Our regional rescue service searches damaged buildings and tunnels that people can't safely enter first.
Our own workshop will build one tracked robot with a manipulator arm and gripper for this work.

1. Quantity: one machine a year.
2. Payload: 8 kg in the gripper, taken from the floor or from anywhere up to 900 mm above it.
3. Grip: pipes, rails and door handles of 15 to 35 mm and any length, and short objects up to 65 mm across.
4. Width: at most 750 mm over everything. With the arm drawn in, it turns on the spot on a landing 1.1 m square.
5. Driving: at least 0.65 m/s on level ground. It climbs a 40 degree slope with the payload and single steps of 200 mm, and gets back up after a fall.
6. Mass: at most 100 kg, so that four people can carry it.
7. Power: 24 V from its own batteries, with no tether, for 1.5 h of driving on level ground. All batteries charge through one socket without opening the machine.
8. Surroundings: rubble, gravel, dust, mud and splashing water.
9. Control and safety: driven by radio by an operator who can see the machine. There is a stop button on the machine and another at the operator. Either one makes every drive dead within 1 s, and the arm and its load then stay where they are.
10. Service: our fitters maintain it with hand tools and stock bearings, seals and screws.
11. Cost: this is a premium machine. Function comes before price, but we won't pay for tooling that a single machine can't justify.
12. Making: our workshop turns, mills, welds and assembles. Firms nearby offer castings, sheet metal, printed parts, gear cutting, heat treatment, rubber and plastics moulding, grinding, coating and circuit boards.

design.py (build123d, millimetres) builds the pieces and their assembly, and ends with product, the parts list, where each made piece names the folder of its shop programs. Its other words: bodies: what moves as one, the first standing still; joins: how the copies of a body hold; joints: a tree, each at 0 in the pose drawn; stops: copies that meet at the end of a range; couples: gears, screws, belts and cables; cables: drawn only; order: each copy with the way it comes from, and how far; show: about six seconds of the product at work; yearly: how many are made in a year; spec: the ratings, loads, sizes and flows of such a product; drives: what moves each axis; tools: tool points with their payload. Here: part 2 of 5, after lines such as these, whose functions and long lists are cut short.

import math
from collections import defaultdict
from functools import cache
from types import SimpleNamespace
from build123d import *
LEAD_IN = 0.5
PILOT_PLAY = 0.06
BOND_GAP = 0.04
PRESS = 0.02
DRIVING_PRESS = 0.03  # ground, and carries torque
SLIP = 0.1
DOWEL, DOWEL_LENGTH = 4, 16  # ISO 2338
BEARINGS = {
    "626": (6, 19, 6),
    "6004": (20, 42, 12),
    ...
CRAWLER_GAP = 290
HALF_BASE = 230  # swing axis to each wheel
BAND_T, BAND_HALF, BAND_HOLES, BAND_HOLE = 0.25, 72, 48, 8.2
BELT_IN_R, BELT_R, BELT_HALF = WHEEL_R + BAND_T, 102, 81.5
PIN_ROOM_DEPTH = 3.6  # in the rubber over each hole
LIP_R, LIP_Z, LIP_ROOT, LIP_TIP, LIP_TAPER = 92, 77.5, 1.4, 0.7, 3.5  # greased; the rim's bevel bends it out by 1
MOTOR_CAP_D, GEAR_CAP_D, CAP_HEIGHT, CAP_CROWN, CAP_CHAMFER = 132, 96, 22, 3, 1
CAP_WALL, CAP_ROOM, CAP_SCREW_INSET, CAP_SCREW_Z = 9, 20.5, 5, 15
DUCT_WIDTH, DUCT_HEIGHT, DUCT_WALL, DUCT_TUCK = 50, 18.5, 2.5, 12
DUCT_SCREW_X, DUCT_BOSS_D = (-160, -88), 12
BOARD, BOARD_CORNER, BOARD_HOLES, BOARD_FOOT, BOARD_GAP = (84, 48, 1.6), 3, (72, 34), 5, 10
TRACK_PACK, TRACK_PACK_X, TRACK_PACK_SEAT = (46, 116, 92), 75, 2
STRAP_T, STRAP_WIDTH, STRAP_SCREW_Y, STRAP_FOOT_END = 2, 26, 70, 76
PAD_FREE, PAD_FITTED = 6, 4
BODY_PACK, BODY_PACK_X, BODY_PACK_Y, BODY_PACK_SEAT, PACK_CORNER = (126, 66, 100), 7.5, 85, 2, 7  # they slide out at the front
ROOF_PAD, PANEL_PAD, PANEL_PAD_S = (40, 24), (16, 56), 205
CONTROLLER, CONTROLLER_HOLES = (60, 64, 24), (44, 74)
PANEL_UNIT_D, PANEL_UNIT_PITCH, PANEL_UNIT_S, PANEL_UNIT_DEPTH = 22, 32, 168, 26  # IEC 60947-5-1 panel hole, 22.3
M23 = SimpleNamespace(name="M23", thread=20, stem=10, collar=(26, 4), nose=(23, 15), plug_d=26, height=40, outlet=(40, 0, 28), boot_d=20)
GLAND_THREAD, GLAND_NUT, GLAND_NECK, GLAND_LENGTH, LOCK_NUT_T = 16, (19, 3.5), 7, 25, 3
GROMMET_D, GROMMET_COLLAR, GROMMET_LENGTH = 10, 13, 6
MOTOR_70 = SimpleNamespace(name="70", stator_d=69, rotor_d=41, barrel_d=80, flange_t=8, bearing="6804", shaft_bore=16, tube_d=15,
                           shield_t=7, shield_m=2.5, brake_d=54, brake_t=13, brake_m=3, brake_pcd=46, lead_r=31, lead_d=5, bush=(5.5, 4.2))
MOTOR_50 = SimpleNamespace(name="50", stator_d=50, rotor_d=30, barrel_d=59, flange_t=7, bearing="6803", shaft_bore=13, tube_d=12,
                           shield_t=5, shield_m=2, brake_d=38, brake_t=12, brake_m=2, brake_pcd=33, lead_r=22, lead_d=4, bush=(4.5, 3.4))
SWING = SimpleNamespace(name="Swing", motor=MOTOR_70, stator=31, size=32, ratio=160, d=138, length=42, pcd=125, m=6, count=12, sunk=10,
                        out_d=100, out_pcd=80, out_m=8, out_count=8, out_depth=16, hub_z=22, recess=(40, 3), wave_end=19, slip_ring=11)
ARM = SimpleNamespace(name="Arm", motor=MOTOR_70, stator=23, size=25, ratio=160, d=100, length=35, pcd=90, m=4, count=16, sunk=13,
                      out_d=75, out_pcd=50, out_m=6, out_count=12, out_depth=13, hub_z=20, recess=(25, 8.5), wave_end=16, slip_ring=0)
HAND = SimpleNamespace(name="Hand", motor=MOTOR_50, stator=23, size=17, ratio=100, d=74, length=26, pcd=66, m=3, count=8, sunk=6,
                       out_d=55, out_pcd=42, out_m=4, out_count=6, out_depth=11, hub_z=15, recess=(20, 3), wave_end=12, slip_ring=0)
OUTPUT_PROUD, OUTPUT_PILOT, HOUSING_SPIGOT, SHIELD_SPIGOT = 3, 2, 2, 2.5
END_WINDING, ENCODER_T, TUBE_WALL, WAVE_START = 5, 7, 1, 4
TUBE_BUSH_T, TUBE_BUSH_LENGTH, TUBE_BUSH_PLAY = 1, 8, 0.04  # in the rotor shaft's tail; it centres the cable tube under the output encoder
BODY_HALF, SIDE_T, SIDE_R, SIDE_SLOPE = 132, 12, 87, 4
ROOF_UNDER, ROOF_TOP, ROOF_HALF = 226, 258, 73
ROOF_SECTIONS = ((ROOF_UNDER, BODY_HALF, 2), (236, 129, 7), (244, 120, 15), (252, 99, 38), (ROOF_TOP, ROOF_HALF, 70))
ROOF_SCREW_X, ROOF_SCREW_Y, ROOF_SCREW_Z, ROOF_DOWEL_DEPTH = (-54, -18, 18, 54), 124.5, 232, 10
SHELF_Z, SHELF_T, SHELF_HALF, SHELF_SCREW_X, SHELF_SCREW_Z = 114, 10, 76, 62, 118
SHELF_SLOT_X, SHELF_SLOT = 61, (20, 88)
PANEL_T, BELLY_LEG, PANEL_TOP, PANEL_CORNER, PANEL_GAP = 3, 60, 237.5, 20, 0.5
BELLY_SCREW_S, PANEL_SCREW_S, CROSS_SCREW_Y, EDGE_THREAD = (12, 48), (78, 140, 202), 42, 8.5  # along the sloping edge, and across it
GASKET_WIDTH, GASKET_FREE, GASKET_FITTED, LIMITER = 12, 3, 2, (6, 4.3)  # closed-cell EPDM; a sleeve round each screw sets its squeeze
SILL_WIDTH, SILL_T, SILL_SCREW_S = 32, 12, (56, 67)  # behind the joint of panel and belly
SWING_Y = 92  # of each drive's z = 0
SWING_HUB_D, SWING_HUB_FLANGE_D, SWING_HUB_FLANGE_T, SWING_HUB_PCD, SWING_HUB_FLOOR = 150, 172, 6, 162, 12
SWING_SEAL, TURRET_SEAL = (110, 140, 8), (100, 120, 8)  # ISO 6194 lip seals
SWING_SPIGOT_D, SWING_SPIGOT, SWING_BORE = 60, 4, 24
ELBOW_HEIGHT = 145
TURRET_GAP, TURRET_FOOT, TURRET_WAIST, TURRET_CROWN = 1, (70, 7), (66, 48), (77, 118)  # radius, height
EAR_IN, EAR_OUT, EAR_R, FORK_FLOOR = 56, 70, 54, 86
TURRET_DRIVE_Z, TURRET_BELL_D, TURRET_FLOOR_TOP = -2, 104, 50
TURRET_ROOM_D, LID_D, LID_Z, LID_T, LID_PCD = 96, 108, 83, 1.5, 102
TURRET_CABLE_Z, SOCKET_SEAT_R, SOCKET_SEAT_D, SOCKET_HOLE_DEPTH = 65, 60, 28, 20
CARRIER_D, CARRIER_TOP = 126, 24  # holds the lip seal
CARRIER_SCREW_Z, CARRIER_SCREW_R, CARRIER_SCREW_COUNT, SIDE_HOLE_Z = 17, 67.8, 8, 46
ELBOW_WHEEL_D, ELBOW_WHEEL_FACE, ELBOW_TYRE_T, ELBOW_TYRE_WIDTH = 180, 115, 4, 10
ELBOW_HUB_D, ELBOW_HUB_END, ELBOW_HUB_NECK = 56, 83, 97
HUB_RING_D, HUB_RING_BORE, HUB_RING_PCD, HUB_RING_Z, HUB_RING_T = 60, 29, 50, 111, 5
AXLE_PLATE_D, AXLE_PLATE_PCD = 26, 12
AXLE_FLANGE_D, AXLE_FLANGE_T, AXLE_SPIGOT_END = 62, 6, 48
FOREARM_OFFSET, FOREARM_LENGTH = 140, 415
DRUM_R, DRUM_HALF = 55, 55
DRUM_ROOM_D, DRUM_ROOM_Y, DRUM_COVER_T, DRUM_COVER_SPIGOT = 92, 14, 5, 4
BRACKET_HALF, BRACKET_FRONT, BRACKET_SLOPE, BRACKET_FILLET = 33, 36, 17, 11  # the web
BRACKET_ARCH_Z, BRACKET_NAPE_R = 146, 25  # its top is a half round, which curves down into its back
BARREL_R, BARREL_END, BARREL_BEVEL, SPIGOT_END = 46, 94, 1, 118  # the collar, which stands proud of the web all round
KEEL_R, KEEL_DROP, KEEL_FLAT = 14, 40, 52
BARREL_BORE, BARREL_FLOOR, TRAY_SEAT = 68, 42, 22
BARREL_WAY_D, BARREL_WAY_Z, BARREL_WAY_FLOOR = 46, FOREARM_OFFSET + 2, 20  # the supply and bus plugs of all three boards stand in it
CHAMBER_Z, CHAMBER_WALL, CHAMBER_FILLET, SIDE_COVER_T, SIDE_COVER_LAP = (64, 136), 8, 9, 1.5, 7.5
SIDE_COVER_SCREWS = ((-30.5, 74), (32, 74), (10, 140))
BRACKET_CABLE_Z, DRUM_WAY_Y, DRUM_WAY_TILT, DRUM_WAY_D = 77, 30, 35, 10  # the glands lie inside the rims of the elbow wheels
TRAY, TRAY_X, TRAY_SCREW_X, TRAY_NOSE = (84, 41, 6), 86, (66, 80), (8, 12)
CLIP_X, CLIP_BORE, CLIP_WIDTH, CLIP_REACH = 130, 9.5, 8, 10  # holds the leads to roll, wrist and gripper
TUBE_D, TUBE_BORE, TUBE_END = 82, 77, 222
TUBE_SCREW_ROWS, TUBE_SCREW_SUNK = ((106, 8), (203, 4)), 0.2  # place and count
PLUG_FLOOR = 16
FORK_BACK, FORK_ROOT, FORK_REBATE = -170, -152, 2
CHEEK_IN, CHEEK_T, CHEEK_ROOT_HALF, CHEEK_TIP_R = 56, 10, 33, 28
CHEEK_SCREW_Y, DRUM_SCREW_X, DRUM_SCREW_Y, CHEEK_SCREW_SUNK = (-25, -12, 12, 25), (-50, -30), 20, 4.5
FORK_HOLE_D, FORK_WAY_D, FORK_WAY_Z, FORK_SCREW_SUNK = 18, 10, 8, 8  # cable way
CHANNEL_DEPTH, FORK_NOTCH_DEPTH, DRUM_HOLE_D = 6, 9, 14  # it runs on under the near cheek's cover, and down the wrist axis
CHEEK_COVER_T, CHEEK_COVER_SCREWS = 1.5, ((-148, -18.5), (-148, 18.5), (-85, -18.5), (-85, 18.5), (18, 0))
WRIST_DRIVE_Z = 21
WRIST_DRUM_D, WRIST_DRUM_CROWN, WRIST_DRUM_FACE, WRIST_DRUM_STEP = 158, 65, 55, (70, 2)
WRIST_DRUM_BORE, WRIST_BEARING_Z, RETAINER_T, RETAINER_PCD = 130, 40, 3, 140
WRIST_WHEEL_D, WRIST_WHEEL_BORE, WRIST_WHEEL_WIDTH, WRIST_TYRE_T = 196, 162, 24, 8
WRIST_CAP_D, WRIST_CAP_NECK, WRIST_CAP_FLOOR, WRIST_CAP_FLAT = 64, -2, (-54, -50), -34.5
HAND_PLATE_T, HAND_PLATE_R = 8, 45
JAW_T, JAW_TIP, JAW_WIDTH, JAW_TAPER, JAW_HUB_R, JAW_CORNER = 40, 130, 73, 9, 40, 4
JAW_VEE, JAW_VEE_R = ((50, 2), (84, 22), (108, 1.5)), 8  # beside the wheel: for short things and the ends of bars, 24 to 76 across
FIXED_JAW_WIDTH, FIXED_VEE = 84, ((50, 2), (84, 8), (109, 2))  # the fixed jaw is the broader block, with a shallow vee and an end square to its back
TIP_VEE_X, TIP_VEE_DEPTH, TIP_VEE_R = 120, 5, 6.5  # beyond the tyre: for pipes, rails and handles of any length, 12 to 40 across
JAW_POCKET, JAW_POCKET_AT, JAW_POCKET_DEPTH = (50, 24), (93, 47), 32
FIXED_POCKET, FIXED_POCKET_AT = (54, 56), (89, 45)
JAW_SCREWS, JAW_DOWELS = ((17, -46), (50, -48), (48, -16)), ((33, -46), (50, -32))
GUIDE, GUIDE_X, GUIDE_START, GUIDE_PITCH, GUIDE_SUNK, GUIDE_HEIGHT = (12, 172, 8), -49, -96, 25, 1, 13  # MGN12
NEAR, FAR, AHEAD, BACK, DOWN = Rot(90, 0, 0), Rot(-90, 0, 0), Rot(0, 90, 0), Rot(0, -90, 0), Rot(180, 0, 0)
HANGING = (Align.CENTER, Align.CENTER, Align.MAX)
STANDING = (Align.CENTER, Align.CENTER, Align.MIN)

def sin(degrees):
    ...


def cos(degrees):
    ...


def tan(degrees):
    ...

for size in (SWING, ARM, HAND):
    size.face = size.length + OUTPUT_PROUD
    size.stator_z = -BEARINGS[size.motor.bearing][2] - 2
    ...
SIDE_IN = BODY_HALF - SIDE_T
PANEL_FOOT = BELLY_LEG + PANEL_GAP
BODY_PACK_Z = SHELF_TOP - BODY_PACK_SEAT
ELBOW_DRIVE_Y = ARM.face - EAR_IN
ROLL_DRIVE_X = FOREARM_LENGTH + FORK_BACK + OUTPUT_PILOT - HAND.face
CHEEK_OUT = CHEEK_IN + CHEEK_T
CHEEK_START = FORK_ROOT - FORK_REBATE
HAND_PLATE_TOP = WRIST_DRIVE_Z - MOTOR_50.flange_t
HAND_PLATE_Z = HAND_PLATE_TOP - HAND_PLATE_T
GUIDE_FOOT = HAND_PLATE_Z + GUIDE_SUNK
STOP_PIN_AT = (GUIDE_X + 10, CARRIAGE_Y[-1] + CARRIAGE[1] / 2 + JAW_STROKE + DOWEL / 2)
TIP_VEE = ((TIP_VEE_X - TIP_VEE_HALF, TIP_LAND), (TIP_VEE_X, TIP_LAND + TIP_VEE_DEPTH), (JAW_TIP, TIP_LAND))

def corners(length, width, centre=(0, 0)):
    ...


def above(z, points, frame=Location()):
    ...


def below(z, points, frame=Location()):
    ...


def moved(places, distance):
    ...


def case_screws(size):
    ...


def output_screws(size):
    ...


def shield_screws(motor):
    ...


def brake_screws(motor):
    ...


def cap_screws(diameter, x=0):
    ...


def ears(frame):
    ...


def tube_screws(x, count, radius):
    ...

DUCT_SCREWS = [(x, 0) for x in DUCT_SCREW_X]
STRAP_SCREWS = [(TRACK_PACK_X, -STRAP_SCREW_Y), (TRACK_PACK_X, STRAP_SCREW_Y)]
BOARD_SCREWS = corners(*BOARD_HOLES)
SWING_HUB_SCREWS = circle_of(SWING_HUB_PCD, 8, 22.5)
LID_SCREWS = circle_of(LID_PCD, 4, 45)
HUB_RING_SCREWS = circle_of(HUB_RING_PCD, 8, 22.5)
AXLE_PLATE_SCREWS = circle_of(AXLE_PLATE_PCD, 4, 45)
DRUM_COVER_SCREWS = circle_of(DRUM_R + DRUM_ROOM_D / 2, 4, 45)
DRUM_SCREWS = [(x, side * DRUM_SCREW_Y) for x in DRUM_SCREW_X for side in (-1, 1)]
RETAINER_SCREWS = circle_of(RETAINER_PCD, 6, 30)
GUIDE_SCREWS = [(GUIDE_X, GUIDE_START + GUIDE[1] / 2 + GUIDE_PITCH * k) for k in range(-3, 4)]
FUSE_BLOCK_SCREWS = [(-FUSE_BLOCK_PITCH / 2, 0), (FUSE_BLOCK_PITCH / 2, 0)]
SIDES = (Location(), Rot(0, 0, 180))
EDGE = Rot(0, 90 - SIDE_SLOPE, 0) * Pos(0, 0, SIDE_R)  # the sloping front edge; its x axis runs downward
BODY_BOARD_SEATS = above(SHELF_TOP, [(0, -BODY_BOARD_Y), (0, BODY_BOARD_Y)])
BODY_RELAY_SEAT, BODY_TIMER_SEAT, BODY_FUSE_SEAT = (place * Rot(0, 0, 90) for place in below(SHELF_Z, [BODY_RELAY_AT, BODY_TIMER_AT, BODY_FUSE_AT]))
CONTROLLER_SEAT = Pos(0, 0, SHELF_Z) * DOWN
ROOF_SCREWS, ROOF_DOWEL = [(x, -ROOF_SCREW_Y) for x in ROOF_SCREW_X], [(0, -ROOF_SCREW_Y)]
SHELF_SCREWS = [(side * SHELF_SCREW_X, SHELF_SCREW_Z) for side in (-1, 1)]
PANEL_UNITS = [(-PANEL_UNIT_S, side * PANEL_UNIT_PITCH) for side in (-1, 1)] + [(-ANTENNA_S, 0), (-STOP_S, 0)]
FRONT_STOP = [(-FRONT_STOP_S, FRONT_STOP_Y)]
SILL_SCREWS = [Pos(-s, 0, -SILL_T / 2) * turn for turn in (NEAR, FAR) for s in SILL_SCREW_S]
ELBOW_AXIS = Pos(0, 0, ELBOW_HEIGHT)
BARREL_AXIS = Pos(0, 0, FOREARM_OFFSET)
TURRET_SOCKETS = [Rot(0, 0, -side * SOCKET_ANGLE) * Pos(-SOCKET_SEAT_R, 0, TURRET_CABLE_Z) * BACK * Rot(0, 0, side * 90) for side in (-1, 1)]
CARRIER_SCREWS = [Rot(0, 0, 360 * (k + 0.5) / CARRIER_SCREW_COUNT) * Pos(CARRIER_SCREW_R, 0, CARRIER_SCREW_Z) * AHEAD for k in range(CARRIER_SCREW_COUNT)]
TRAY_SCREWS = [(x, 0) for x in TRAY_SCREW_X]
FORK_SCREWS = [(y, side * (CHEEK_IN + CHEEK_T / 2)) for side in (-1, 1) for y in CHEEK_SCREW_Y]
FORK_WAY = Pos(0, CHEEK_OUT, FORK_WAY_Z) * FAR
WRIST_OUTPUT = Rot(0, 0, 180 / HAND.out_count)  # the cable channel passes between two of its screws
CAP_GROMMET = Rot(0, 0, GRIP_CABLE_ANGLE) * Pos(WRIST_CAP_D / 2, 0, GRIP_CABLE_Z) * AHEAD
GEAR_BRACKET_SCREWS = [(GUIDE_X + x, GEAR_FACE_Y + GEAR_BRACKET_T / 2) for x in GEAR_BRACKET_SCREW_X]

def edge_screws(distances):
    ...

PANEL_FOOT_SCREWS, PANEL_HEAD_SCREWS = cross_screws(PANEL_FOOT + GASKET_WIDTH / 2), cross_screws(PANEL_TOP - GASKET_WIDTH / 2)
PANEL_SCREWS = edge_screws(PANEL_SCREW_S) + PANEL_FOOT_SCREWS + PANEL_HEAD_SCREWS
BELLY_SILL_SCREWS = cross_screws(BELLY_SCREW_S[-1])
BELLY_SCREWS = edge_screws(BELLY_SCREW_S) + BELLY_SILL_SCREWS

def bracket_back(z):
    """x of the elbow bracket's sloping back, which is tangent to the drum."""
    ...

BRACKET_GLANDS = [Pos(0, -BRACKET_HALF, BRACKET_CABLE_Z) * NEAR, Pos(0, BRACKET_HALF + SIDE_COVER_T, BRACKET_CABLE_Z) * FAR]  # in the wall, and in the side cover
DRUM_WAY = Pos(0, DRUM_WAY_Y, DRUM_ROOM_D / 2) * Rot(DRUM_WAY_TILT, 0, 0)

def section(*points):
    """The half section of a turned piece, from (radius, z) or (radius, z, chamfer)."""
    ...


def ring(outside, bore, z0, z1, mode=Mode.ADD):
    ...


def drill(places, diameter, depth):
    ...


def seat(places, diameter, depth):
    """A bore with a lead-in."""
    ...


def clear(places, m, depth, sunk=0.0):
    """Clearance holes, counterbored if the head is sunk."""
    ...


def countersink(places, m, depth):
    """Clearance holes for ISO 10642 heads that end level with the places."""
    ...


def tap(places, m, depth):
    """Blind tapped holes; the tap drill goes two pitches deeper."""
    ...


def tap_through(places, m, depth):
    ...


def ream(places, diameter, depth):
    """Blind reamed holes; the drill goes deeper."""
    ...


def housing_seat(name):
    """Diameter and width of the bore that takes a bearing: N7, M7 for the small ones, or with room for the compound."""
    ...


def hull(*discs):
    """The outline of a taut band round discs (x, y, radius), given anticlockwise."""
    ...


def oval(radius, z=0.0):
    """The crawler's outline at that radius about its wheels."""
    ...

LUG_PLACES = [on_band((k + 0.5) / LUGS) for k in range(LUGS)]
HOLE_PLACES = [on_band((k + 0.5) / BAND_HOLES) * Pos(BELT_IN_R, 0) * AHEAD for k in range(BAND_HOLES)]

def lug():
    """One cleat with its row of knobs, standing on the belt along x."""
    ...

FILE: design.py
def make_belt():
    """Vulcanised onto the band. A thin lip at each edge seals on the rim's bevel."""
    cleat = lug()
    with BuildPart() as lip:
        extrude(oval(BELT_IN_R, LIP_Z) - oval(LIP_R, LIP_Z), LIP_ROOT)
        outside = lip.faces().sort_by(Axis.Z)[-1]
        chamfer(outside.inner_wires()[0].edges(), LIP_TAPER, LIP_ROOT - LIP_TIP, reference=outside)
    with BuildPart() as belt:
        extrude(oval(BELT_R) - oval(BELT_IN_R), BELT_HALF, both=True)
        with Locations(*LUG_PLACES):
            add(cleat)
        with Locations(Location(), DOWN):
            add(lip.part)
        with Locations(*moved(HOLE_PLACES, PIN_ROOM_DEPTH - BAND_HOLE / 2)):
            Sphere(BAND_HOLE / 2, mode=Mode.SUBTRACT)
    return belt.part


def cap(diameter):
    """A shallow cone over a pulley, notched toward +x for the duct."""
    r = diameter / 2
    revolve(section((r - CAP_WALL, 0), (r, 0), (r, CAP_HEIGHT, CAP_CHAMFER), (0, CAP_HEIGHT + CAP_CROWN), (0, CAP_ROOM), (r - CAP_WALL, CAP_ROOM)))
    Box(diameter, DUCT_WIDTH + 2 * SLIP, DUCT_HEIGHT + SLIP, align=(Align.MIN, Align.CENTER, Align.MIN), mode=Mode.SUBTRACT)
    top = CAP_HEIGHT + CAP_CROWN
    clear(above(top, cap_screws(diameter)), 3, top, top - CAP_SCREW_Z)


def make_motor_cap():
    with BuildPart() as cover:
        cap(MOTOR_CAP_D)
    return cover.part


def make_gear_cap():
    with BuildPart() as cover:
        cap(GEAR_CAP_D)
    return cover.part


def make_belt_duct():
    start, end = GEAR_CAP_D / 2 - HALF_BASE - DUCT_TUCK, DUCT_TUCK - MOTOR_CAP_D / 2
    with BuildPart() as duct:
        with Locations(((start + end) / 2, 0)):
            Box(end - start, DUCT_WIDTH, DUCT_HEIGHT, align=STANDING)
            chamfer(duct.edges().group_by(Axis.Z)[-1], CAP_CHAMFER)
            Box(end - start, DUCT_WIDTH - 2 * DUCT_WALL, DUCT_HEIGHT - DUCT_WALL, align=STANDING, mode=Mode.SUBTRACT)
        with Locations(*DUCT_SCREWS):
            Cylinder(DUCT_BOSS_D / 2, DUCT_HEIGHT, align=STANDING)
        clear(above(DUCT_HEIGHT, DUCT_SCREWS), 3, DUCT_HEIGHT, DUCT_HEIGHT - CAP_SCREW_Z)
    return duct.part


STRAP_INSIDE = (TRACK_PACK[1] / 2 + 1, TRACK_PACK[2] - TRACK_PACK_SEAT + PAD_FITTED)  # half width, height


def make_pack_strap():
    half, height = STRAP_INSIDE
    leg, t = half + STRAP_T, STRAP_T
    with BuildPart() as strap:
        with BuildSketch(Plane.YZ) as profile:
            Polygon((0, height), (half, height), (half, 0), (STRAP_FOOT_END, 0), (STRAP_FOOT_END, t), (leg, t), (leg, height + t), (0, height + t), align=None)
            for corner, radius in (((half, height), t), ((leg, t), t), ((half, 0), 2 * t), ((leg, height + t), 2 * t)):
                fillet(profile.vertices().sort_by_distance(corner)[0], radius)
            mirror(about=Plane.YZ)
        extrude(amount=STRAP_WIDTH / 2, both=True)
        clear(above(t, [(0, y) for _, y in STRAP_SCREWS]), 4, t)
    return strap.part


def make_strap_pad():
    with BuildPart() as pad:
        Box(STRAP_WIDTH, TRACK_PACK[1] - 16, PAD_FREE, align=HANGING)
    return pad.part


# Joint drives

def make_motor_housing(size):
    motor = size.motor
    seat_d, width = housing_seat(motor.bearing)
    spigot, flange, barrel = (size.out_d + 1 - PILOT_PLAY) / 2, size.d / 2 - SLIP, motor.barrel_d / 2 - PILOT_PLAY / 2
    stator, iron_z = (motor.stator_d + BOND_GAP) / 2, size.stator_z - END_WINDING
    with BuildPart() as housing:
        revolve(section((seat_d / 2 - 2, HOUSING_SPIGOT), (spigot, HOUSING_SPIGOT, LEAD_IN), (spigot, 0), (flange, 0), (flange, -motor.flange_t, LEAD_IN),
                        (barrel, -motor.flange_t), (barrel, size.end, LEAD_IN), (stator, size.end, LEAD_IN), (stator, iron_z), (stator - 1, iron_z),
                        (stator - 1, -width), (seat_d / 2, -width, 0.3), (seat_d / 2, 0), (seat_d / 2 - 2, 0)))
        clear(above(0, case_screws(size)), size.m, motor.flange_t)
        tap(below(size.end, shield_screws(motor)), motor.shield_m, 6)
    return housing.part


def make_end_shield(motor):
    """z = 0 is the face that bears on the housing."""
    seat_d, width = housing_seat(motor.bearing)
    spigot, outside, floor = (motor.stator_d - PRESS) / 2, motor.barrel_d / 2 - 0.2, SHIELD_SPIGOT - width - SLIP
    with BuildPart() as shield:
        revolve(section((seat_d / 2, SHIELD_SPIGOT, 0.3), (spigot, SHIELD_SPIGOT, LEAD_IN), (spigot, 0), (outside, 0), (outside, -motor.shield_t, 0.3),
                        (seat_d / 2 - 2, -motor.shield_t), (seat_d / 2 - 2, floor), (seat_d / 2, floor)))
        clear(below(-motor.shield_t, shield_screws(motor)), motor.shield_m, motor.shield_t)
        tap_through(above(SHIELD_SPIGOT, brake_screws(motor)), motor.brake_m, motor.shield_t + SHIELD_SPIGOT)
        drill(above(SHIELD_SPIGOT, [(0, motor.lead_r)]), motor.bush[0], motor.shield_t + SHIELD_SPIGOT)
    return shield.part


def shaft_sizes(motor):
    """Diameters of the rotor shaft's ends, bearing seats and rotor seat."""
    bore = BEARINGS[motor.bearing][0]
    return bore - 1, bore, 4 * math.ceil(bore / 4 + 0.5)


def ground_seats(size):
    """Diameter, start and end of the seats of both bearings (k5) and of the wave generator."""
    end_d, seat_d, _ = shaft_sizes(size.motor)
    return ((seat_d + PRESS / 2, size.brake_z - 1, size.end + SHIELD_SPIGOT), (seat_d + PRESS / 2, -BEARINGS[size.motor.bearing][2], WAVE_START),
            (end_d + DRIVING_PRESS, WAVE_START, size.wave_end))


def make_rotor_shaft(size):
    motor = size.motor
    end_d, _, rotor_d = shaft_sizes(motor)
    _, bearing, end = (d / 2 for d, _, _ in ground_seats(size))
    width, rotor, bore = BEARINGS[motor.bearing][2], (rotor_d - BOND_GAP) / 2, motor.shaft_bore / 2
    collar_z, rear, tail, tail_r = size.stator_z - END_WINDING, size.end + SHIELD_SPIGOT, size.encoder_z - 3, (end_d - BOND_GAP) / 2
    with BuildPart() as shaft:
        revolve(section((bore, size.wave_end), (end, size.wave_end, 0.3), (end, WAVE_START), (bearing, WAVE_START, 0.2), (bearing, -width), (rotor, -width),
                        (rotor, -width - 1), (rotor + 1.5, -width - 1), (rotor + 1.5, collar_z), (rotor, collar_z), (rotor, rear, 0.3), (bearing, rear),
                        (bearing, size.brake_z - 1, 0.2), (tail_r, size.brake_z - 1), (tail_r, tail, 0.3), (bore, tail)))
        drill(below(tail, [(0, 0)]), motor.tube_d + 2 * TUBE_BUSH_T, TUBE_BUSH_LENGTH)
    return shaft.part


def make_cable_tube(size):
    with BuildPart() as tube:
        ring(size.motor.tube_d, size.motor.tube_d - 2 * TUBE_WALL, *size.tube)
    return tube.part


# Body

def make_swing_hub():
    """z runs outward from the body's middle plane."""
    floor, mouth = SWING_Y - MOTOR_70.flange_t, CRAWLER_GAP / 2 - 2
    outside, seal_z = (SWING_HUB_D - PILOT_PLAY) / 2, mouth - SWING_SEAL[2]
    flange_z = BODY_HALF + SWING_HUB_FLANGE_T
    with BuildPart() as hub:
        revolve(section((MOTOR_70.barrel_d / 2, floor - SWING_HUB_FLOOR), (outside, floor - SWING_HUB_FLOOR, 1), (outside, BODY_HALF), (SWING_HUB_FLANGE_D / 2, BODY_HALF),
                        (SWING_HUB_FLANGE_D / 2, flange_z, LEAD_IN), (outside, flange_z), (outside, mouth, LEAD_IN), (SWING_SEAL[1] / 2, mouth, LEAD_IN),
                        (SWING_SEAL[1] / 2, seal_z), (SWING.d / 2 + 0.2, seal_z), (SWING.d / 2 + 0.2, floor), (MOTOR_70.barrel_d / 2, floor, LEAD_IN)))
        tap_through(above(floor, case_screws(SWING)), SWING.m, SWING_HUB_FLOOR)
        clear(above(flange_z, SWING_HUB_SCREWS), 5, SWING_HUB_FLANGE_T)
    return hub.part


def make_swing_flange():
    """Between the reducer's output and the inner plate; the lip seal runs on it."""
    face, plate = SWING_Y + SWING.face, CRAWLER_GAP / 2
    recess, spigot = (SWING.out_d + PILOT_PLAY) / 2, (SWING_SPIGOT_D - PILOT_PLAY) / 2
    with BuildPart() as flange:
        revolve(section((SWING_BORE / 2, face), (recess, face), (recess, face - OUTPUT_PILOT, LEAD_IN), (SWING_SEAL[0] / 2, face - OUTPUT_PILOT, 1), (SWING_SEAL[0] / 2, plate),
                        (spigot, plate), (spigot, plate + SWING_SPIGOT, LEAD_IN), (SWING_BORE / 2, plate + SWING_SPIGOT, 1)))
        clear(above(plate, output_screws(SWING)), SWING.out_m, plate - face)
    return flange.part


def make_body_side():
    top = (SIDE_R - ROOF_UNDER * sin(SIDE_SLOPE)) / cos(SIDE_SLOPE)
    with BuildPart() as side:
        extrude(NEAR * Pos(0, 0, SIDE_IN) * hull((0, 0, SIDE_R), (top, ROOF_UNDER, 0), (-top, ROOF_UNDER, 0)), SIDE_T)
        seat(above(BODY_HALF, [(0, 0)], NEAR), SWING_HUB_D, SIDE_T)
        tap_through(above(BODY_HALF, SWING_HUB_SCREWS, NEAR), 5, SIDE_T)
        tap(above(ROOF_UNDER, ROOF_SCREWS), 4, 12)
        ream(above(ROOF_UNDER, ROOF_DOWEL), DOWEL - PRESS, ROOF_DOWEL_DEPTH)
        clear(above(BODY_HALF, SHELF_SCREWS, NEAR), 4, SIDE_T, 4)
        for turn in SIDES:
            places = above(0, edge_screws(BELLY_SCREW_S + PANEL_SCREW_S), turn * EDGE)
            tap([place for place in places if place.position.Y < 0], 4, EDGE_THREAD)
            ends = [turn * EDGE * place for place in moved(SILL_SCREWS, BODY_HALF)]
            clear([place for place in ends if place.position.Y < 0], 4, SIDE_T, 4)
    return side.part


def make_sill():
    """Lies between the sides, flush with their sloping edges. The belly's end is screwed to it, and the panel's gasket bears on it."""
    with BuildPart() as sill:
        with Locations((-PANEL_FOOT - GASKET_WIDTH, 0)):
            Box(SILL_WIDTH, 2 * SIDE_IN, SILL_T, align=(Align.MIN, Align.CENTER, Align.MAX))
        tap(above(0, BELLY_SILL_SCREWS + PANEL_FOOT_SCREWS), 4, EDGE_THREAD)
        tap(moved(SILL_SCREWS, SIDE_IN), 4, 10)
    return sill.part


def make_shelf():
    with BuildPart() as shelf:
        with Locations((0, 0, SHELF_Z)):
            Box(2 * SHELF_HALF, 2 * SIDE_IN, SHELF_T, align=STANDING)
        with BuildSketch(Plane.XY.offset(BODY_PACK_Z)):  # seats of the packs, open to the front
            with Locations(*[(BODY_PACK_X - BODY_PACK[0] / 2, side * BODY_PACK_Y) for side in (-1, 1)]):
                RectangleRounded(2 * SHELF_HALF, BODY_PACK[1] + 0.6, PACK_CORNER, align=(Align.MIN, Align.CENTER))
        extrude(amount=BODY_PACK_SEAT, mode=Mode.SUBTRACT)
        with BuildSketch(Plane.XY.offset(SHELF_Z)):
            with Locations((-SHELF_SLOT_X, 0), (SHELF_SLOT_X, 0)):
                RectangleRounded(*SHELF_SLOT, 7)
        extrude(amount=SHELF_T, mode=Mode.SUBTRACT)
        for place in BODY_BOARD_SEATS:
            tap_through(above(0, BOARD_SCREWS, place), 3, SHELF_T)
        tap_through(above(0, corners(*CONTROLLER_HOLES), CONTROLLER_SEAT), 3, SHELF_T)
        tap_through([ear * DOWN for ear in ears(BODY_RELAY_SEAT) + ears(BODY_TIMER_SEAT)] + above(0, FUSE_BLOCK_SCREWS, BODY_FUSE_SEAT), 3, SHELF_T)
        for turn in SIDES:
            tap(above(SIDE_IN, SHELF_SCREWS, turn * NEAR), 4, 10)
    return shelf.part


def roof_shoulders():
    with BuildPart() as shoulders:
        for z, half_width, corner in ROOF_SECTIONS:
            with BuildSketch(Plane.XY.offset(z)):
                RectangleRounded(2 * ROOF_HALF, 2 * half_width, corner)
        loft()
    return shoulders.part


def make_roof():
    """Screwed down on both sides; a dowel in each takes the turret's torque."""
    shoulders, drive_floor, height = roof_shoulders(), ROOF_TOP + TURRET_DRIVE_Z - MOTOR_70.flange_t, ROOF_TOP - ROOF_UNDER
    with BuildPart() as roof:
        add(shoulders)
        seat(above(ROOF_TOP, [(0, 0)]), ARM.d + 0.4, ROOF_TOP - drive_floor)
        seat(above(drive_floor, [(0, 0)]), MOTOR_70.barrel_d, height)
        tap(above(drive_floor, case_screws(ARM)), ARM.m, 12)
        for turn in SIDES:
            with Locations(turn * EDGE * Pos(-PANEL_TOP - PANEL_GAP, 0)):  # the gasket's seat, flush with the sides' edges
                Box(height, 2 * BODY_HALF + 2, 2 * PANEL_T, align=(Align.MIN, Align.CENTER, Align.MIN), mode=Mode.SUBTRACT)
            tap(above(0, PANEL_HEAD_SCREWS, turn * EDGE), 4, EDGE_THREAD)
            clear(above(ROOF_TOP, ROOF_SCREWS, turn), 4, height, ROOF_TOP - ROOF_SCREW_Z)
            ream(below(ROOF_UNDER, ROOF_DOWEL, turn), DOWEL + PRESS, DOWEL_LENGTH - ROOF_DOWEL_DEPTH + 1)
    return roof.part


def make_roof_pad():
    with BuildPart() as pad:
        with BuildSketch():
            RectangleRounded(*ROOF_PAD, 6)
        extrude(amount=-PAD_FREE)
    return pad.part


def make_panel_pad():
    with BuildPart() as pad:
        Box(*PANEL_PAD, PAD_FREE, align=HANGING)
    return pad.part


def panel_blank(thickness, inset=0.0, mode=Mode.ADD):
    """Its upper corners follow the shoulders."""
    with BuildSketch() as outline:
        with Locations((-(PANEL_TOP + PANEL_FOOT) / 2, 0)):
            Rectangle(PANEL_TOP - PANEL_FOOT - 2 * inset, 2 * (BODY_HALF - inset))
        fillet(outline.vertices().group_by(Axis.X)[0], PANEL_CORNER - inset)
    extrude(outline.sketch, thickness, mode=mode)


def make_panel_gasket():
    """One closed frame, bonded to its panel; it bears on both sides, the sill and the roof."""
    with BuildPart() as gasket:
        panel_blank(GASKET_FREE)
        panel_blank(GASKET_FREE, GASKET_WIDTH, Mode.SUBTRACT)
        drill(above(GASKET_FREE, PANEL_SCREWS), LIMITER[0] + SLIP, GASKET_FREE)
    return gasket.part


def panel():
    panel_blank(PANEL_T)
    clear(above(PANEL_T, PANEL_SCREWS), 4, PANEL_T)


def make_front_panel():
    with BuildPart() as sheet:
        panel()
        drill(above(PANEL_T, FRONT_STOP), PANEL_UNIT_D + 0.3, PANEL_T)
    return sheet.part


def make_back_panel():
    with BuildPart() as sheet:
        panel()
        drill(above(PANEL_T, PANEL_UNITS), PANEL_UNIT_D + 0.3, PANEL_T)
    return sheet.part


def make_belly():
    def wrap(r):
        x, z = r * cos(SIDE_SLOPE) - BELLY_LEG * sin(SIDE_SLOPE), r * sin(SIDE_SLOPE) + BELLY_LEG * cos(SIDE_SLOPE)
        return (x, z), (r * cos(SIDE_SLOPE), r * sin(SIDE_SLOPE)), (0, -r)

    with BuildPart() as belly:
        with BuildSketch(Plane.XZ):
            with BuildLine():
                for r in (SIDE_R, SIDE_R + PANEL_T):
                    end, touch, bottom = wrap(r)
                    Line(end, touch)
                    RadiusArc(touch, bottom, r)
                Line(wrap(SIDE_R)[0], end)
                mirror(about=Plane.YZ)
            make_face()
        extrude(amount=BODY_HALF, both=True)
        for turn in SIDES:
            clear(above(PANEL_T + 1, BELLY_SCREWS, turn * EDGE), 4, PANEL_T + 2)
    return belly.part


def make_driver_board():
    with BuildPart() as board:
        with BuildSketch():
            RectangleRounded(*BOARD[:2], BOARD_CORNER)
            with Locations(*BOARD_SCREWS):
                Circle(1.6, mode=Mode.SUBTRACT)
        extrude(amount=BOARD[2])
    return board.part


# Turret and elbow wheels

def turret_blank():
    """The turret as turned, before its ears are milled."""
    face, top = TURRET_DRIVE_Z + ARM.face, ELBOW_HEIGHT + EAR_R + 1
    recess, cable_way = (ARM.out_d + PILOT_PLAY) / 2, ARM.recess[0] / 2 + 2.5
    with BuildPart() as blank:
        with BuildSketch(Plane.XZ):
            with BuildLine():
                Polyline(TURRET_CROWN, (TURRET_CROWN[0], top), (0, top), (0, TURRET_GAP), (TURRET_FOOT[0] - LEAD_IN, TURRET_GAP), (TURRET_FOOT[0], TURRET_GAP + LEAD_IN), TURRET_FOOT)
                ThreePointArc(TURRET_FOOT, TURRET_WAIST, TURRET_CROWN)
            make_face()
        revolve(axis=Axis.Z)
        revolve(section((0, TURRET_GAP), (CARRIER_D / 2 + LEAD_IN, TURRET_GAP), (CARRIER_D / 2, TURRET_GAP + LEAD_IN), (CARRIER_D / 2, CARRIER_TOP),
                        (TURRET_BELL_D / 2, CARRIER_TOP), (TURRET_BELL_D / 2, face - OUTPUT_PILOT), (recess, face - OUTPUT_PILOT, LEAD_IN), (recess, face),
                        (cable_way, face), (cable_way, TURRET_FLOOR_TOP), (TURRET_ROOM_D / 2, TURRET_FLOOR_TOP), (TURRET_ROOM_D / 2, LID_Z),
                        (LID_D / 2, LID_Z), (LID_D / 2, top), (0, top)), mode=Mode.SUBTRACT)
    return blank.part


def make_turret():
    blank, span = turret_blank(), 2 * TURRET_CROWN[0] + 2
    with BuildPart() as turret:
        add(blank)
        with BuildSketch(Plane.XZ):  # round tops of the ears
            with Locations((0, ELBOW_HEIGHT)):
                Rectangle(span, span, align=(Align.CENTER, Align.MIN))
                Circle(EAR_R, mode=Mode.SUBTRACT)
        extrude(amount=span, both=True, mode=Mode.SUBTRACT)
        with Locations((0, 0, FORK_FLOOR)):
            Box(span, 2 * EAR_IN, span, align=STANDING, mode=Mode.SUBTRACT)
        with Locations((0, EAR_OUT + 10, TURRET_WAIST[1]), (0, -EAR_OUT - 10, TURRET_WAIST[1])):  # flats for the axles
            Box(span, 20, span, align=STANDING, mode=Mode.SUBTRACT)
        for turn in (NEAR, FAR):
            seat(above(EAR_OUT, [(0, 0)], ELBOW_AXIS * turn), ARM.recess[0], EAR_OUT - EAR_IN)
        clear(above(EAR_OUT, output_screws(ARM), ELBOW_AXIS * NEAR), ARM.out_m, EAR_OUT - EAR_IN)
        tap_through(above(EAR_OUT, output_screws(ARM), ELBOW_AXIS * FAR), ARM.out_m, EAR_OUT - EAR_IN)
        clear(above(TURRET_FLOOR_TOP, output_screws(ARM)), ARM.out_m, TURRET_FLOOR_TOP - TURRET_DRIVE_Z - ARM.face)
        tap(above(LID_Z, LID_SCREWS), 3, 6)
        drill(moved(TURRET_SOCKETS, 15), SOCKET_SEAT_D, 15)
        tap_through(TURRET_SOCKETS, M23.thread, SOCKET_HOLE_DEPTH)
        countersink(CARRIER_SCREWS, 3, 7)
        for turn in (NEAR, FAR):
            tap(above(TURRET_WAIST[0] + 0.2, [(0, 0)], Pos(0, 0, SIDE_HOLE_Z) * turn), 5, 10)
    return turret.part


def make_seal_carrier():
    outside, bore, seal_z = (CARRIER_D - PILOT_PLAY) / 2, TURRET_BELL_D / 2, TURRET_GAP + TURRET_SEAL[2]
    with BuildPart() as carrier:
        revolve(section((TURRET_SEAL[1] / 2, TURRET_GAP, LEAD_IN), (outside, TURRET_GAP), (outside, CARRIER_TOP, LEAD_IN), (bore, CARRIER_TOP), (bore, seal_z), (TURRET_SEAL[1] / 2, seal_z)))
        tap_through(CARRIER_SCREWS, 3, CARRIER_SCREW_R - bore + 1)
    return carrier.part


def make_turret_lid():
    with BuildPart() as lid:
        Cylinder(LID_D / 2 - 0.25, LID_T, align=STANDING)
        clear(above(LID_T, LID_SCREWS), 3, LID_T)
    return lid.part


ELBOW_BEARING_Z = HUB_RING_Z - 2 * BEARINGS["6004"][2]


def make_elbow_axle():
    spigot, bearing, flange_z = (ARM.recess[0] - PRESS) / 2, BEARINGS["6004"][0] / 2, EAR_OUT + AXLE_FLANGE_T
    end = HUB_RING_Z - SLIP
    with BuildPart() as axle:
        revolve(section((0, AXLE_SPIGOT_END), (spigot, AXLE_SPIGOT_END, LEAD_IN), (spigot, EAR_OUT), (AXLE_FLANGE_D / 2, EAR_OUT), (AXLE_FLANGE_D / 2, flange_z, LEAD_IN),
                        (AXLE_PLATE_D / 2, flange_z), (AXLE_PLATE_D / 2, ELBOW_BEARING_Z), (bearing, ELBOW_BEARING_Z), (bearing, end, LEAD_IN), (0, end)))
        clear(above(flange_z, output_screws(ARM)), ARM.out_m, AXLE_FLANGE_T)
        tap(above(end, AXLE_PLATE_SCREWS), 3, 7)
    return axle.part

def make_elbow_wheel():
    rim, bore, back = ELBOW_WHEEL_D / 2 - ELBOW_TYRE_T, housing_seat("6004")[0] / 2, ELBOW_WHEEL_FACE - ELBOW_TYRE_WIDTH
    with BuildPart() as wheel:
        revolve(section((bore - 3, ELBOW_HUB_END), (ELBOW_HUB_D / 2, ELBOW_HUB_END, LEAD_IN), (ELBOW_HUB_D / 2, ELBOW_HUB_NECK), (rim, back), (rim, ELBOW_WHEEL_FACE, LEAD_IN),
                        (HUB_RING_D / 2, ELBOW_WHEEL_FACE, 0.3), (HUB_RING_D / 2, HUB_RING_Z), (bore, HUB_RING_Z, LEAD_IN), (bore, ELBOW_BEARING_Z), (bore - 3, ELBOW_BEARING_Z)))
        tap(above(HUB_RING_Z, HUB_RING_SCREWS), 3, 7)
    return wheel.part


def make_hub_ring():
    outside = HUB_RING_D / 2 - SLIP
    with BuildPart() as clamp:
        revolve(section((HUB_RING_BORE / 2, 0), (outside, 0, 0.3), (outside, HUB_RING_T, LEAD_IN), (HUB_RING_BORE / 2, HUB_RING_T, LEAD_IN)))
        clear(above(HUB_RING_T, HUB_RING_SCREWS), 3, HUB_RING_T, 3)
    return clamp.part


def make_axle_plate():
    with BuildPart() as plate:
        revolve(section((0, 0), (AXLE_PLATE_D / 2, 0), (AXLE_PLATE_D / 2, HUB_RING_T, LEAD_IN), (0, HUB_RING_T)))
        clear(above(HUB_RING_T, AXLE_PLATE_SCREWS), 3, HUB_RING_T, 3)
    return plate.part


def tyre(diameter, thickness, width):
    bore = diameter / 2 - thickness + BOND_GAP
    revolve(section((bore, -width), (diameter / 2, -width, thickness / 4), (diameter / 2, 0, thickness / 4), (bore, 0)))


def make_elbow_tyre():
    with BuildPart() as tread:
        tyre(ELBOW_WHEEL_D, ELBOW_TYRE_T, ELBOW_TYRE_WIDTH)
    return tread.part


# Forearm

def chamber(margin=0.0):
    """The outline of the cable chamber in the elbow bracket."""
    r = CHAMBER_FILLET
    low, high = CHAMBER_Z[0] + r, CHAMBER_Z[1] - r
    front, inset = BRACKET_FRONT - CHAMBER_WALL - r, (CHAMBER_WALL + r) / cos(BRACKET_SLOPE)
    return hull(*[(x, z, r + margin) for x, z in ((bracket_back(low) + inset, low), (front, low), (front, high), (bracket_back(high) + inset, high))])


def keeled_barrel():
    """The barrel's section, with the rib that blends into it underneath."""
    to_barrel, to_keel, keel = BARREL_R + BRACKET_FILLET, KEEL_R + BRACKET_FILLET, Vector(0, -KEEL_DROP)
    drop = (to_barrel**2 - to_keel**2 + KEEL_DROP**2) / (2 * KEEL_DROP)
    blend = Vector(math.sqrt(to_barrel**2 - drop**2), -drop)
    high, low = blend * BARREL_R / to_barrel, keel + (blend - keel) * KEEL_R / to_keel
    flat = Vector(math.sqrt(KEEL_R**2 - (KEEL_FLAT - KEEL_DROP)**2), -KEEL_FLAT)
    with BuildSketch(mode=Mode.PRIVATE) as outline:
        with BuildLine():
            RadiusArc(high, low, -BRACKET_FILLET)
            RadiusArc(low, flat, KEEL_R)
            mirror(about=Plane.YZ)
            Line(flat, (-flat.X, flat.Y))
            ThreePointArc(high, (0, BARREL_R), (-high.X, high.Y))
        make_face()
    return outline.sketch


def make_elbow_bracket():
    top, far_end = BRACKET_ARCH_Z + BRACKET_HALF + 1, DRUM_HALF - DRUM_COVER_T
    drive_floor, barrel_end = ELBOW_DRIVE_Y + MOTOR_70.flange_t, BARREL_AXIS * AHEAD
    with BuildPart() as bracket:
        with BuildSketch(Plane.XZ) as web:
            with Locations(Rot(0, 0, 90)):
                Circle(DRUM_R)
            touch = (-DRUM_R * cos(BRACKET_SLOPE), DRUM_R * sin(BRACKET_SLOPE))
            Polygon(touch, (BRACKET_FRONT, 0), (BRACKET_FRONT, top), (bracket_back(top), top), align=None)
            fillet(web.vertices().sort_by_distance((BRACKET_FRONT, DRUM_R))[0], BRACKET_FILLET)
            fillet(web.vertices().sort_by_distance((bracket_back(top), top))[0], BRACKET_NAPE_R)
        extrude(amount=BRACKET_HALF, both=True)
        with BuildSketch(Plane.YZ):
            with Locations((0, BRACKET_ARCH_Z)):
                Circle(BRACKET_HALF)
                Rectangle(2 * BRACKET_HALF, 2 * top, align=(Align.CENTER, Align.MAX))
        extrude(amount=2 * DRUM_R, both=True, mode=Mode.INTERSECT)
        with Locations(NEAR * Pos(0, 0, DRUM_HALF)):
            Cylinder(DRUM_R, DRUM_HALF + far_end, align=HANGING)
        with BuildSketch(Plane.YZ.offset(BRACKET_FRONT)):
            with Locations((0, FOREARM_OFFSET)):
                add(keeled_barrel())
        extrude(amount=BARREL_END - BRACKET_FRONT)
        chamfer(bracket.edges().group_by(Axis.X)[-1], BARREL_BEVEL)
        spigot = (TUBE_BORE - SLIP) / 2
        with Locations(barrel_end * Pos(0, 0, BARREL_END)):
            Cylinder(spigot, SPIGOT_END - BARREL_END, align=STANDING)
        chamfer(bracket.edges().group_by(Axis.X)[-1], LEAD_IN)
        with BuildSketch(Plane.YZ.offset(BARREL_FLOOR)) as room:  # for the boards
            with Locations(Pos(0, FOREARM_OFFSET) * Rot(0, 0, -90)):
                Circle(BARREL_BORE / 2)
            with Locations((0, FOREARM_OFFSET - TRAY_SEAT)):
                Rectangle(BARREL_BORE, BARREL_BORE, align=(Align.CENTER, Align.MAX), mode=Mode.SUBTRACT)
            fillet(room.vertices().group_by(Axis.Y)[0], 10.2)
        extrude(amount=SPIGOT_END, mode=Mode.SUBTRACT)
        drill([Pos(BARREL_FLOOR, 0, BARREL_WAY_Z) * AHEAD], BARREL_WAY_D, BARREL_FLOOR - BARREL_WAY_FLOOR)
        extrude(NEAR * Pos(0, 0, -BRACKET_HALF) * chamber(), 2 * BRACKET_HALF - CHAMBER_WALL, mode=Mode.SUBTRACT)
        seat(above(DRUM_HALF, [(0, 0)], NEAR), ARM.d + 0.4, DRUM_HALF + drive_floor)
        seat(above(-drive_floor, [(0, 0)], NEAR), MOTOR_70.barrel_d, DRUM_HALF)
        seat(above(far_end, [(0, 0)], FAR), DRUM_ROOM_D, far_end - DRUM_ROOM_Y)
        tap(above(-drive_floor, case_screws(ARM), NEAR), ARM.m, 12)
        tap(above(far_end, DRUM_COVER_SCREWS, FAR), 3, 7)
        tap(below(-BRACKET_HALF, SIDE_COVER_SCREWS, NEAR), 3, 6)
        drill([DRUM_WAY * DOWN * Pos(0, 0, 6)], DRUM_WAY_D, 36)
        tap_through(BRACKET_GLANDS[:1], GLAND_THREAD, CHAMBER_WALL + 1)
        clear(below(-KEEL_FLAT, TRAY_SCREWS, BARREL_AXIS), 4, KEEL_FLAT - TRAY_SEAT)
        tap_through([BARREL_AXIS * place for place in tube_screws(*TUBE_SCREW_ROWS[0], TUBE_BORE / 2)], 3, 17)
    return bracket.part


def make_drum_cover():
    seat_d, width = housing_seat("6805")
    face = DRUM_HALF - DRUM_COVER_T
    spigot, inner = (DRUM_ROOM_D - PILOT_PLAY) / 2, face - DRUM_COVER_SPIGOT
    with BuildPart() as cover:
        revolve(section((seat_d / 2 - 2, inner), (spigot, inner, LEAD_IN), (spigot, face), (DRUM_R, face), (DRUM_R, DRUM_HALF, LEAD_IN),
                        (seat_d / 2, DRUM_HALF, 0.3), (seat_d / 2, DRUM_HALF - width), (seat_d / 2 - 2, DRUM_HALF - width)))
        clear(above(DRUM_HALF, DRUM_COVER_SCREWS), 3, DRUM_COVER_T, 3)
    return cover.part


def make_side_cover():
    with BuildPart() as cover:
        extrude(chamber(SIDE_COVER_LAP), -SIDE_COVER_T)
        clear(above(0, SIDE_COVER_SCREWS), 3, SIDE_COVER_T)
        drill(above(0, [(0, BRACKET_CABLE_Z)]), GLAND_THREAD + 0.3, SIDE_COVER_T)
    return cover.part


def make_board_tray():
    start, end, half = TRAY_X - TRAY[0] / 2, TRAY_X + TRAY[0] / 2, TRAY[1] / 2
    nose_x, nose_half = end + TRAY_NOSE[0], TRAY_NOSE[1] / 2
    with BuildPart() as tray:
        with BuildSketch():
            Polygon((start, -half), (end, -half), (nose_x, -nose_half), (nose_x, nose_half), (end, half), (start, half), align=None)
        extrude(amount=TRAY[2])
        tap_through(above(TRAY[2], BOARD_SCREWS, Pos(TRAY_X, 0)) + above(TRAY[2], [(CLIP_X, 0)]), 3, TRAY[2])
        tap_through(above(TRAY[2], TRAY_SCREWS), 4, TRAY[2])
    return tray.part


def make_forearm_tube():
    """z runs along the forearm."""
    outside, bore = TUBE_D / 2, TUBE_BORE / 2
    with BuildPart() as tube:
        revolve(section((bore, BARREL_END, LEAD_IN), (outside, BARREL_END), (outside, TUBE_END), (bore, TUBE_END, LEAD_IN)))
        for row in TUBE_SCREW_ROWS:
            countersink([BACK * place for place in tube_screws(*row, outside - TUBE_SCREW_SUNK)], 3, TUBE_D - TUBE_BORE)
    return tube.part


def make_roll_plug():
    """Holds the roll drive in the tube's end; in that drive's frame."""
    floor, shoulder, mouth = -MOTOR_50.flange_t, TUBE_END - ROLL_DRIVE_X, HAND.length
    spigot, room, barrel = (TUBE_BORE - SLIP) / 2, HAND.d / 2 + 0.2, MOTOR_50.barrel_d / 2
    with BuildPart() as plug:
        revolve(section((barrel, floor - PLUG_FLOOR), (spigot, floor - PLUG_FLOOR, LEAD_IN), (spigot, shoulder), (TUBE_D / 2, shoulder), (TUBE_D / 2, mouth, LEAD_IN),
                        (room, mouth, LEAD_IN), (room, floor), (barrel, floor, LEAD_IN)))
        tap(above(floor, case_screws(HAND)), HAND.m, 9)
        tap_through([Pos(0, 0, -ROLL_DRIVE_X) * BACK * place for place in tube_screws(*TUBE_SCREW_ROWS[1], TUBE_BORE / 2)], 3, 12)
    return plug.part


# Wrist

FORK_FACE = Pos(FORK_BACK, 0) * AHEAD * Rot(0, 0, 90)  # the fork base's back: z forward, y along the wrist axis


def make_fork_base():
    """z = 0 is its back."""
    thickness = FORK_ROOT - FORK_BACK
    with BuildPart() as base:
        Box(2 * CHEEK_ROOT_HALF, 2 * CHEEK_OUT, thickness - FORK_REBATE, align=STANDING)
        Box(2 * CHEEK_ROOT_HALF, 2 * CHEEK_IN, thickness, align=STANDING)
        seat(below(0, [(0, 0)]), HAND.out_d + PILOT_PLAY, OUTPUT_PILOT)
        drill(above(thickness, [(0, 0)]), FORK_HOLE_D, thickness)
        drill([FORK_WAY], FORK_WAY_D, CHEEK_OUT)
        with Locations((0, CHEEK_OUT, FORK_WAY_Z)):  # the leads turn here into the cheek's channel
            Box(FORK_WAY_D, FORK_NOTCH_DEPTH, thickness, align=(Align.CENTER, Align.MAX, Align.MIN), mode=Mode.SUBTRACT)
        clear(above(thickness, output_screws(HAND)), HAND.out_m, thickness, FORK_SCREW_SUNK)
        clear(below(0, FORK_SCREWS), 4, thickness, 4)
    return base.part


def cheek_outline(margin=0.0):
    return hull((CHEEK_START, -CHEEK_ROOT_HALF - margin, 0), (0, 0, CHEEK_TIP_R + margin), (CHEEK_START, CHEEK_ROOT_HALF + margin, 0))


def cheek(side):
    """A fork arm, on the wheel's side (1) or the other (-1)."""
    extrude(Pos(0, 0, side * CHEEK_IN) * cheek_outline(), side * CHEEK_T)
    tap(below(CHEEK_START - FORK_BACK, [point for point in FORK_SCREWS if point[1] * side > 0], FORK_FACE), 4, 10)


def make_near_cheek():
    with BuildPart() as arm:
        cheek(1)
        with Locations((0, 0, CHEEK_OUT)):
            Box(-CHEEK_START, FORK_WAY_D, CHANNEL_DEPTH, align=(Align.MAX, Align.CENTER, Align.MAX), mode=Mode.SUBTRACT)
        drill(above(CHEEK_OUT, [(0, 0)]), FORK_HOLE_D, CHEEK_T)
        clear(above(CHEEK_OUT, output_screws(HAND), WRIST_OUTPUT) + above(CHEEK_OUT, DRUM_SCREWS), 4, CHEEK_T, CHEEK_SCREW_SUNK)
        tap(above(CHEEK_OUT, CHEEK_COVER_SCREWS), 3, 5.5)
    return arm.part


def make_cheek_cover():
    """Shuts the cable way in the near cheek and in the fork base's end, and keeps dirt off the screws."""
    with BuildPart() as cover:
        with BuildSketch():
            add(cheek_outline())
            with Locations((FORK_BACK, 0)):
                Rectangle(CHEEK_START - FORK_BACK, 2 * CHEEK_ROOT_HALF, align=(Align.MIN, Align.CENTER))
        extrude(amount=CHEEK_COVER_T)
        clear(above(CHEEK_COVER_T, CHEEK_COVER_SCREWS), 3, CHEEK_COVER_T)
    return cover.part


def make_far_cheek():
    """The outer ring of its bearing floats in an H7 seat, since the reducer locates the hand."""
    _, seat_d, width = BEARINGS["6805"]
    with BuildPart() as arm:
        cheek(-1)
        seat(above(-CHEEK_IN, [(0, 0)]), seat_d, width + LEAD_IN)
        seat(below(-CHEEK_OUT, [(0, 0)]), seat_d - 4, CHEEK_T)
    return arm.part


def wrist_drum_blank():
    bore, _, width = BEARINGS["15008"]
    face, shoulder, recess = WRIST_DRIVE_Z + HAND.face, WRIST_BEARING_Z + width, (HAND.out_d + PILOT_PLAY) / 2
    step_r, step = WRIST_DRUM_STEP
    with BuildPart() as blank:
        revolve(section((DRUM_HOLE_D / 2, face), (recess, face), (recess, face - OUTPUT_PILOT, LEAD_IN), (WRIST_DRUM_BORE / 2, face - OUTPUT_PILOT), (WRIST_DRUM_BORE / 2, WRIST_BEARING_Z + SLIP),
                        (bore / 2, WRIST_BEARING_Z + SLIP, LEAD_IN), (bore / 2, shoulder), (bore / 2 + 2, shoulder), (bore / 2 + 2, shoulder + 2), (WRIST_DRUM_D / 2, shoulder + 2),
                        (WRIST_DRUM_D / 2, WRIST_DRUM_FACE), (step_r, WRIST_DRUM_FACE), (step_r, WRIST_DRUM_FACE + step), (CHEEK_TIP_R, WRIST_DRUM_CROWN), (DRUM_HOLE_D / 2, WRIST_DRUM_CROWN)))
    return blank.part


def make_wrist_drum():
    blank = wrist_drum_blank()
    with BuildPart() as drum:
        add(blank)
        extrude(Pos(0, 0, CHEEK_IN) * cheek_outline(SLIP), CHEEK_T, mode=Mode.SUBTRACT)
        clear(above(CHEEK_IN, output_screws(HAND), WRIST_OUTPUT), HAND.out_m, CHEEK_T)
        tap_through(above(CHEEK_IN, DRUM_SCREWS), 4, CHEEK_T)
        tap(below(WRIST_BEARING_Z + SLIP, RETAINER_SCREWS), 3, 6)
    return drum.part


def make_retainer():
    with BuildPart() as clamp:
        ring(BEARINGS["15008"][0] + 4, WRIST_DRUM_BORE, -RETAINER_T, 0)
        clear(above(0, RETAINER_SCREWS), 3, RETAINER_T)
    return clamp.part


def make_wrist_wheel():
    seat_d, width = housing_seat("15008")
    rim, back, shoulder = WRIST_WHEEL_D / 2 - WRIST_TYRE_T, WRIST_DRUM_FACE - WRIST_WHEEL_WIDTH, WRIST_BEARING_Z + width
    with BuildPart() as wheel:
        revolve(section((seat_d / 2, back, 1), (rim, back, LEAD_IN), (rim, WRIST_DRUM_FACE, LEAD_IN), (WRIST_WHEEL_BORE / 2, WRIST_DRUM_FACE, 1),
                        (WRIST_WHEEL_BORE / 2, shoulder), (seat_d / 2, shoulder)))
    return wheel.part


def make_wrist_tyre():
    with BuildPart() as tread:
        tyre(WRIST_WHEEL_D, WRIST_TYRE_T, WRIST_WHEEL_WIDTH)
    return tread.part


def wrist_cap_blank():
    bore, _, width = BEARINGS["6805"]
    back, floor = WRIST_CAP_FLOOR
    barrel, stub_end = MOTOR_50.barrel_d / 2, -CHEEK_IN - width
    with BuildPart() as blank:
        revolve(section((barrel, HAND_PLATE_Z, LEAD_IN), (HAND.d / 2, HAND_PLATE_Z), (HAND.d / 2, WRIST_CAP_NECK, 1), (WRIST_CAP_D / 2, WRIST_CAP_NECK), (WRIST_CAP_D / 2, back, 1),
                        (bore / 2 + 1.5, back), (bore / 2 + 1.5, -CHEEK_IN), (bore / 2, -CHEEK_IN), (bore / 2, stub_end, LEAD_IN), (0, stub_end), (0, floor), (barrel, floor)))
    return blank.part


def make_wrist_cap():
    """Covers the wrist motor and carries the hand in the far cheek."""
    blank = wrist_cap_blank()
    with BuildPart() as cover:
        add(blank)
        with Locations((WRIST_CAP_FLAT, 0, HAND_PLATE_Z)):  # clears the carriages
            Box(HAND.d, HAND.d, HAND_PLATE_Z - WRIST_CAP_NECK, align=(Align.MAX, Align.CENTER, Align.MAX), mode=Mode.SUBTRACT)
        tap(above(HAND_PLATE_Z, case_screws(HAND)), HAND.m, 6)
        drill([CAP_GROMMET], GROMMET_D, 5)
    return cover.part


# Gripper

def make_hand_plate():
    rail_ends = [(GUIDE_X - 3, y, 8) for y in (GUIDE_START + GUIDE[1] - 6, GUIDE_START + 7)]
    with BuildPart() as plate:
        outline = hull((*JAW_SCREWS[1], 8), (*JAW_SCREWS[2], 9), (0, 0, HAND_PLATE_R), (*STOP_PIN_AT, 6), *rail_ends)
        extrude(Pos(0, 0, HAND_PLATE_Z) * outline, HAND_PLATE_T)
        with Locations((GUIDE_X, 0, GUIDE_FOOT)):  # the groove that holds the rail in line
            Box(GUIDE[0] + PILOT_PLAY, 2 * GUIDE[1], GUIDE_SUNK, align=HANGING, mode=Mode.SUBTRACT)
        seat(above(HAND_PLATE_TOP, [(0, 0)]), MOTOR_50.barrel_d, HAND_PLATE_T)
        clear(above(HAND_PLATE_TOP, case_screws(HAND)), HAND.m, HAND_PLATE_T)
        clear(above(HAND_PLATE_TOP, JAW_SCREWS), 5, HAND_PLATE_T)
        clear(above(HAND_PLATE_TOP, GEAR_BRACKET_SCREWS), 4, HAND_PLATE_T)
        tap_through(above(HAND_PLATE_TOP, GUIDE_SCREWS), 3, HAND_PLATE_T)
        drill(above(HAND_PLATE_TOP, JAW_DOWELS + (STOP_PIN_AT,)), DOWEL - PRESS, HAND_PLATE_T)  # ISO 2338 dowels
    return plate.part


def jaw(root, vee=JAW_VEE, corner=(JAW_TIP, JAW_WIDTH)):
    """The outline of a hooked jaw on the +y side, reaching back to x = root round the wrist cap; corner is the outer one of its end."""
    back = corner[1] - (corner[0] - root) * tan(JAW_TAPER)
    with BuildSketch() as outline:
        Polygon((root, 0), (JAW_HUB_R / 2, 0), (JAW_HUB_R / 2, vee[0][1]), *vee, *TIP_VEE, corner, (root, back), align=None)
        for at, radius in ((vee[1], JAW_VEE_R), (TIP_VEE[1], TIP_VEE_R), (corner, JAW_CORNER)):
            fillet(outline.vertices().sort_by_distance(at)[0], radius)
        Circle(JAW_HUB_R, mode=Mode.SUBTRACT)
    return outline.sketch


def jaw_pocket(side, z, size, at):
    with BuildSketch(Plane.XY.offset(z)) as pocket:
        with Locations((at[0], side * at[1])):
            RectangleRounded(*size, 7, rotation=side * JAW_TAPER)
    extrude(pocket.sketch, JAW_POCKET_DEPTH, mode=Mode.SUBTRACT)


def make_fixed_jaw():
    outline = jaw(0, FIXED_VEE, (JAW_TIP - FIXED_JAW_WIDTH * tan(JAW_TAPER), FIXED_JAW_WIDTH)).mirror(Plane.XZ)
    with BuildPart() as finger:
        extrude(Pos(0, 0, HAND_PLATE_Z) * outline, JAW_T, dir=(0, 0, -1))
        jaw_pocket(-1, HAND_PLATE_Z - JAW_T, FIXED_POCKET, FIXED_POCKET_AT)
        tap(above(HAND_PLATE_Z, JAW_SCREWS), 5, 14)
        ream(above(HAND_PLATE_Z, JAW_DOWELS), DOWEL + PRESS, 10)
    return finger.part
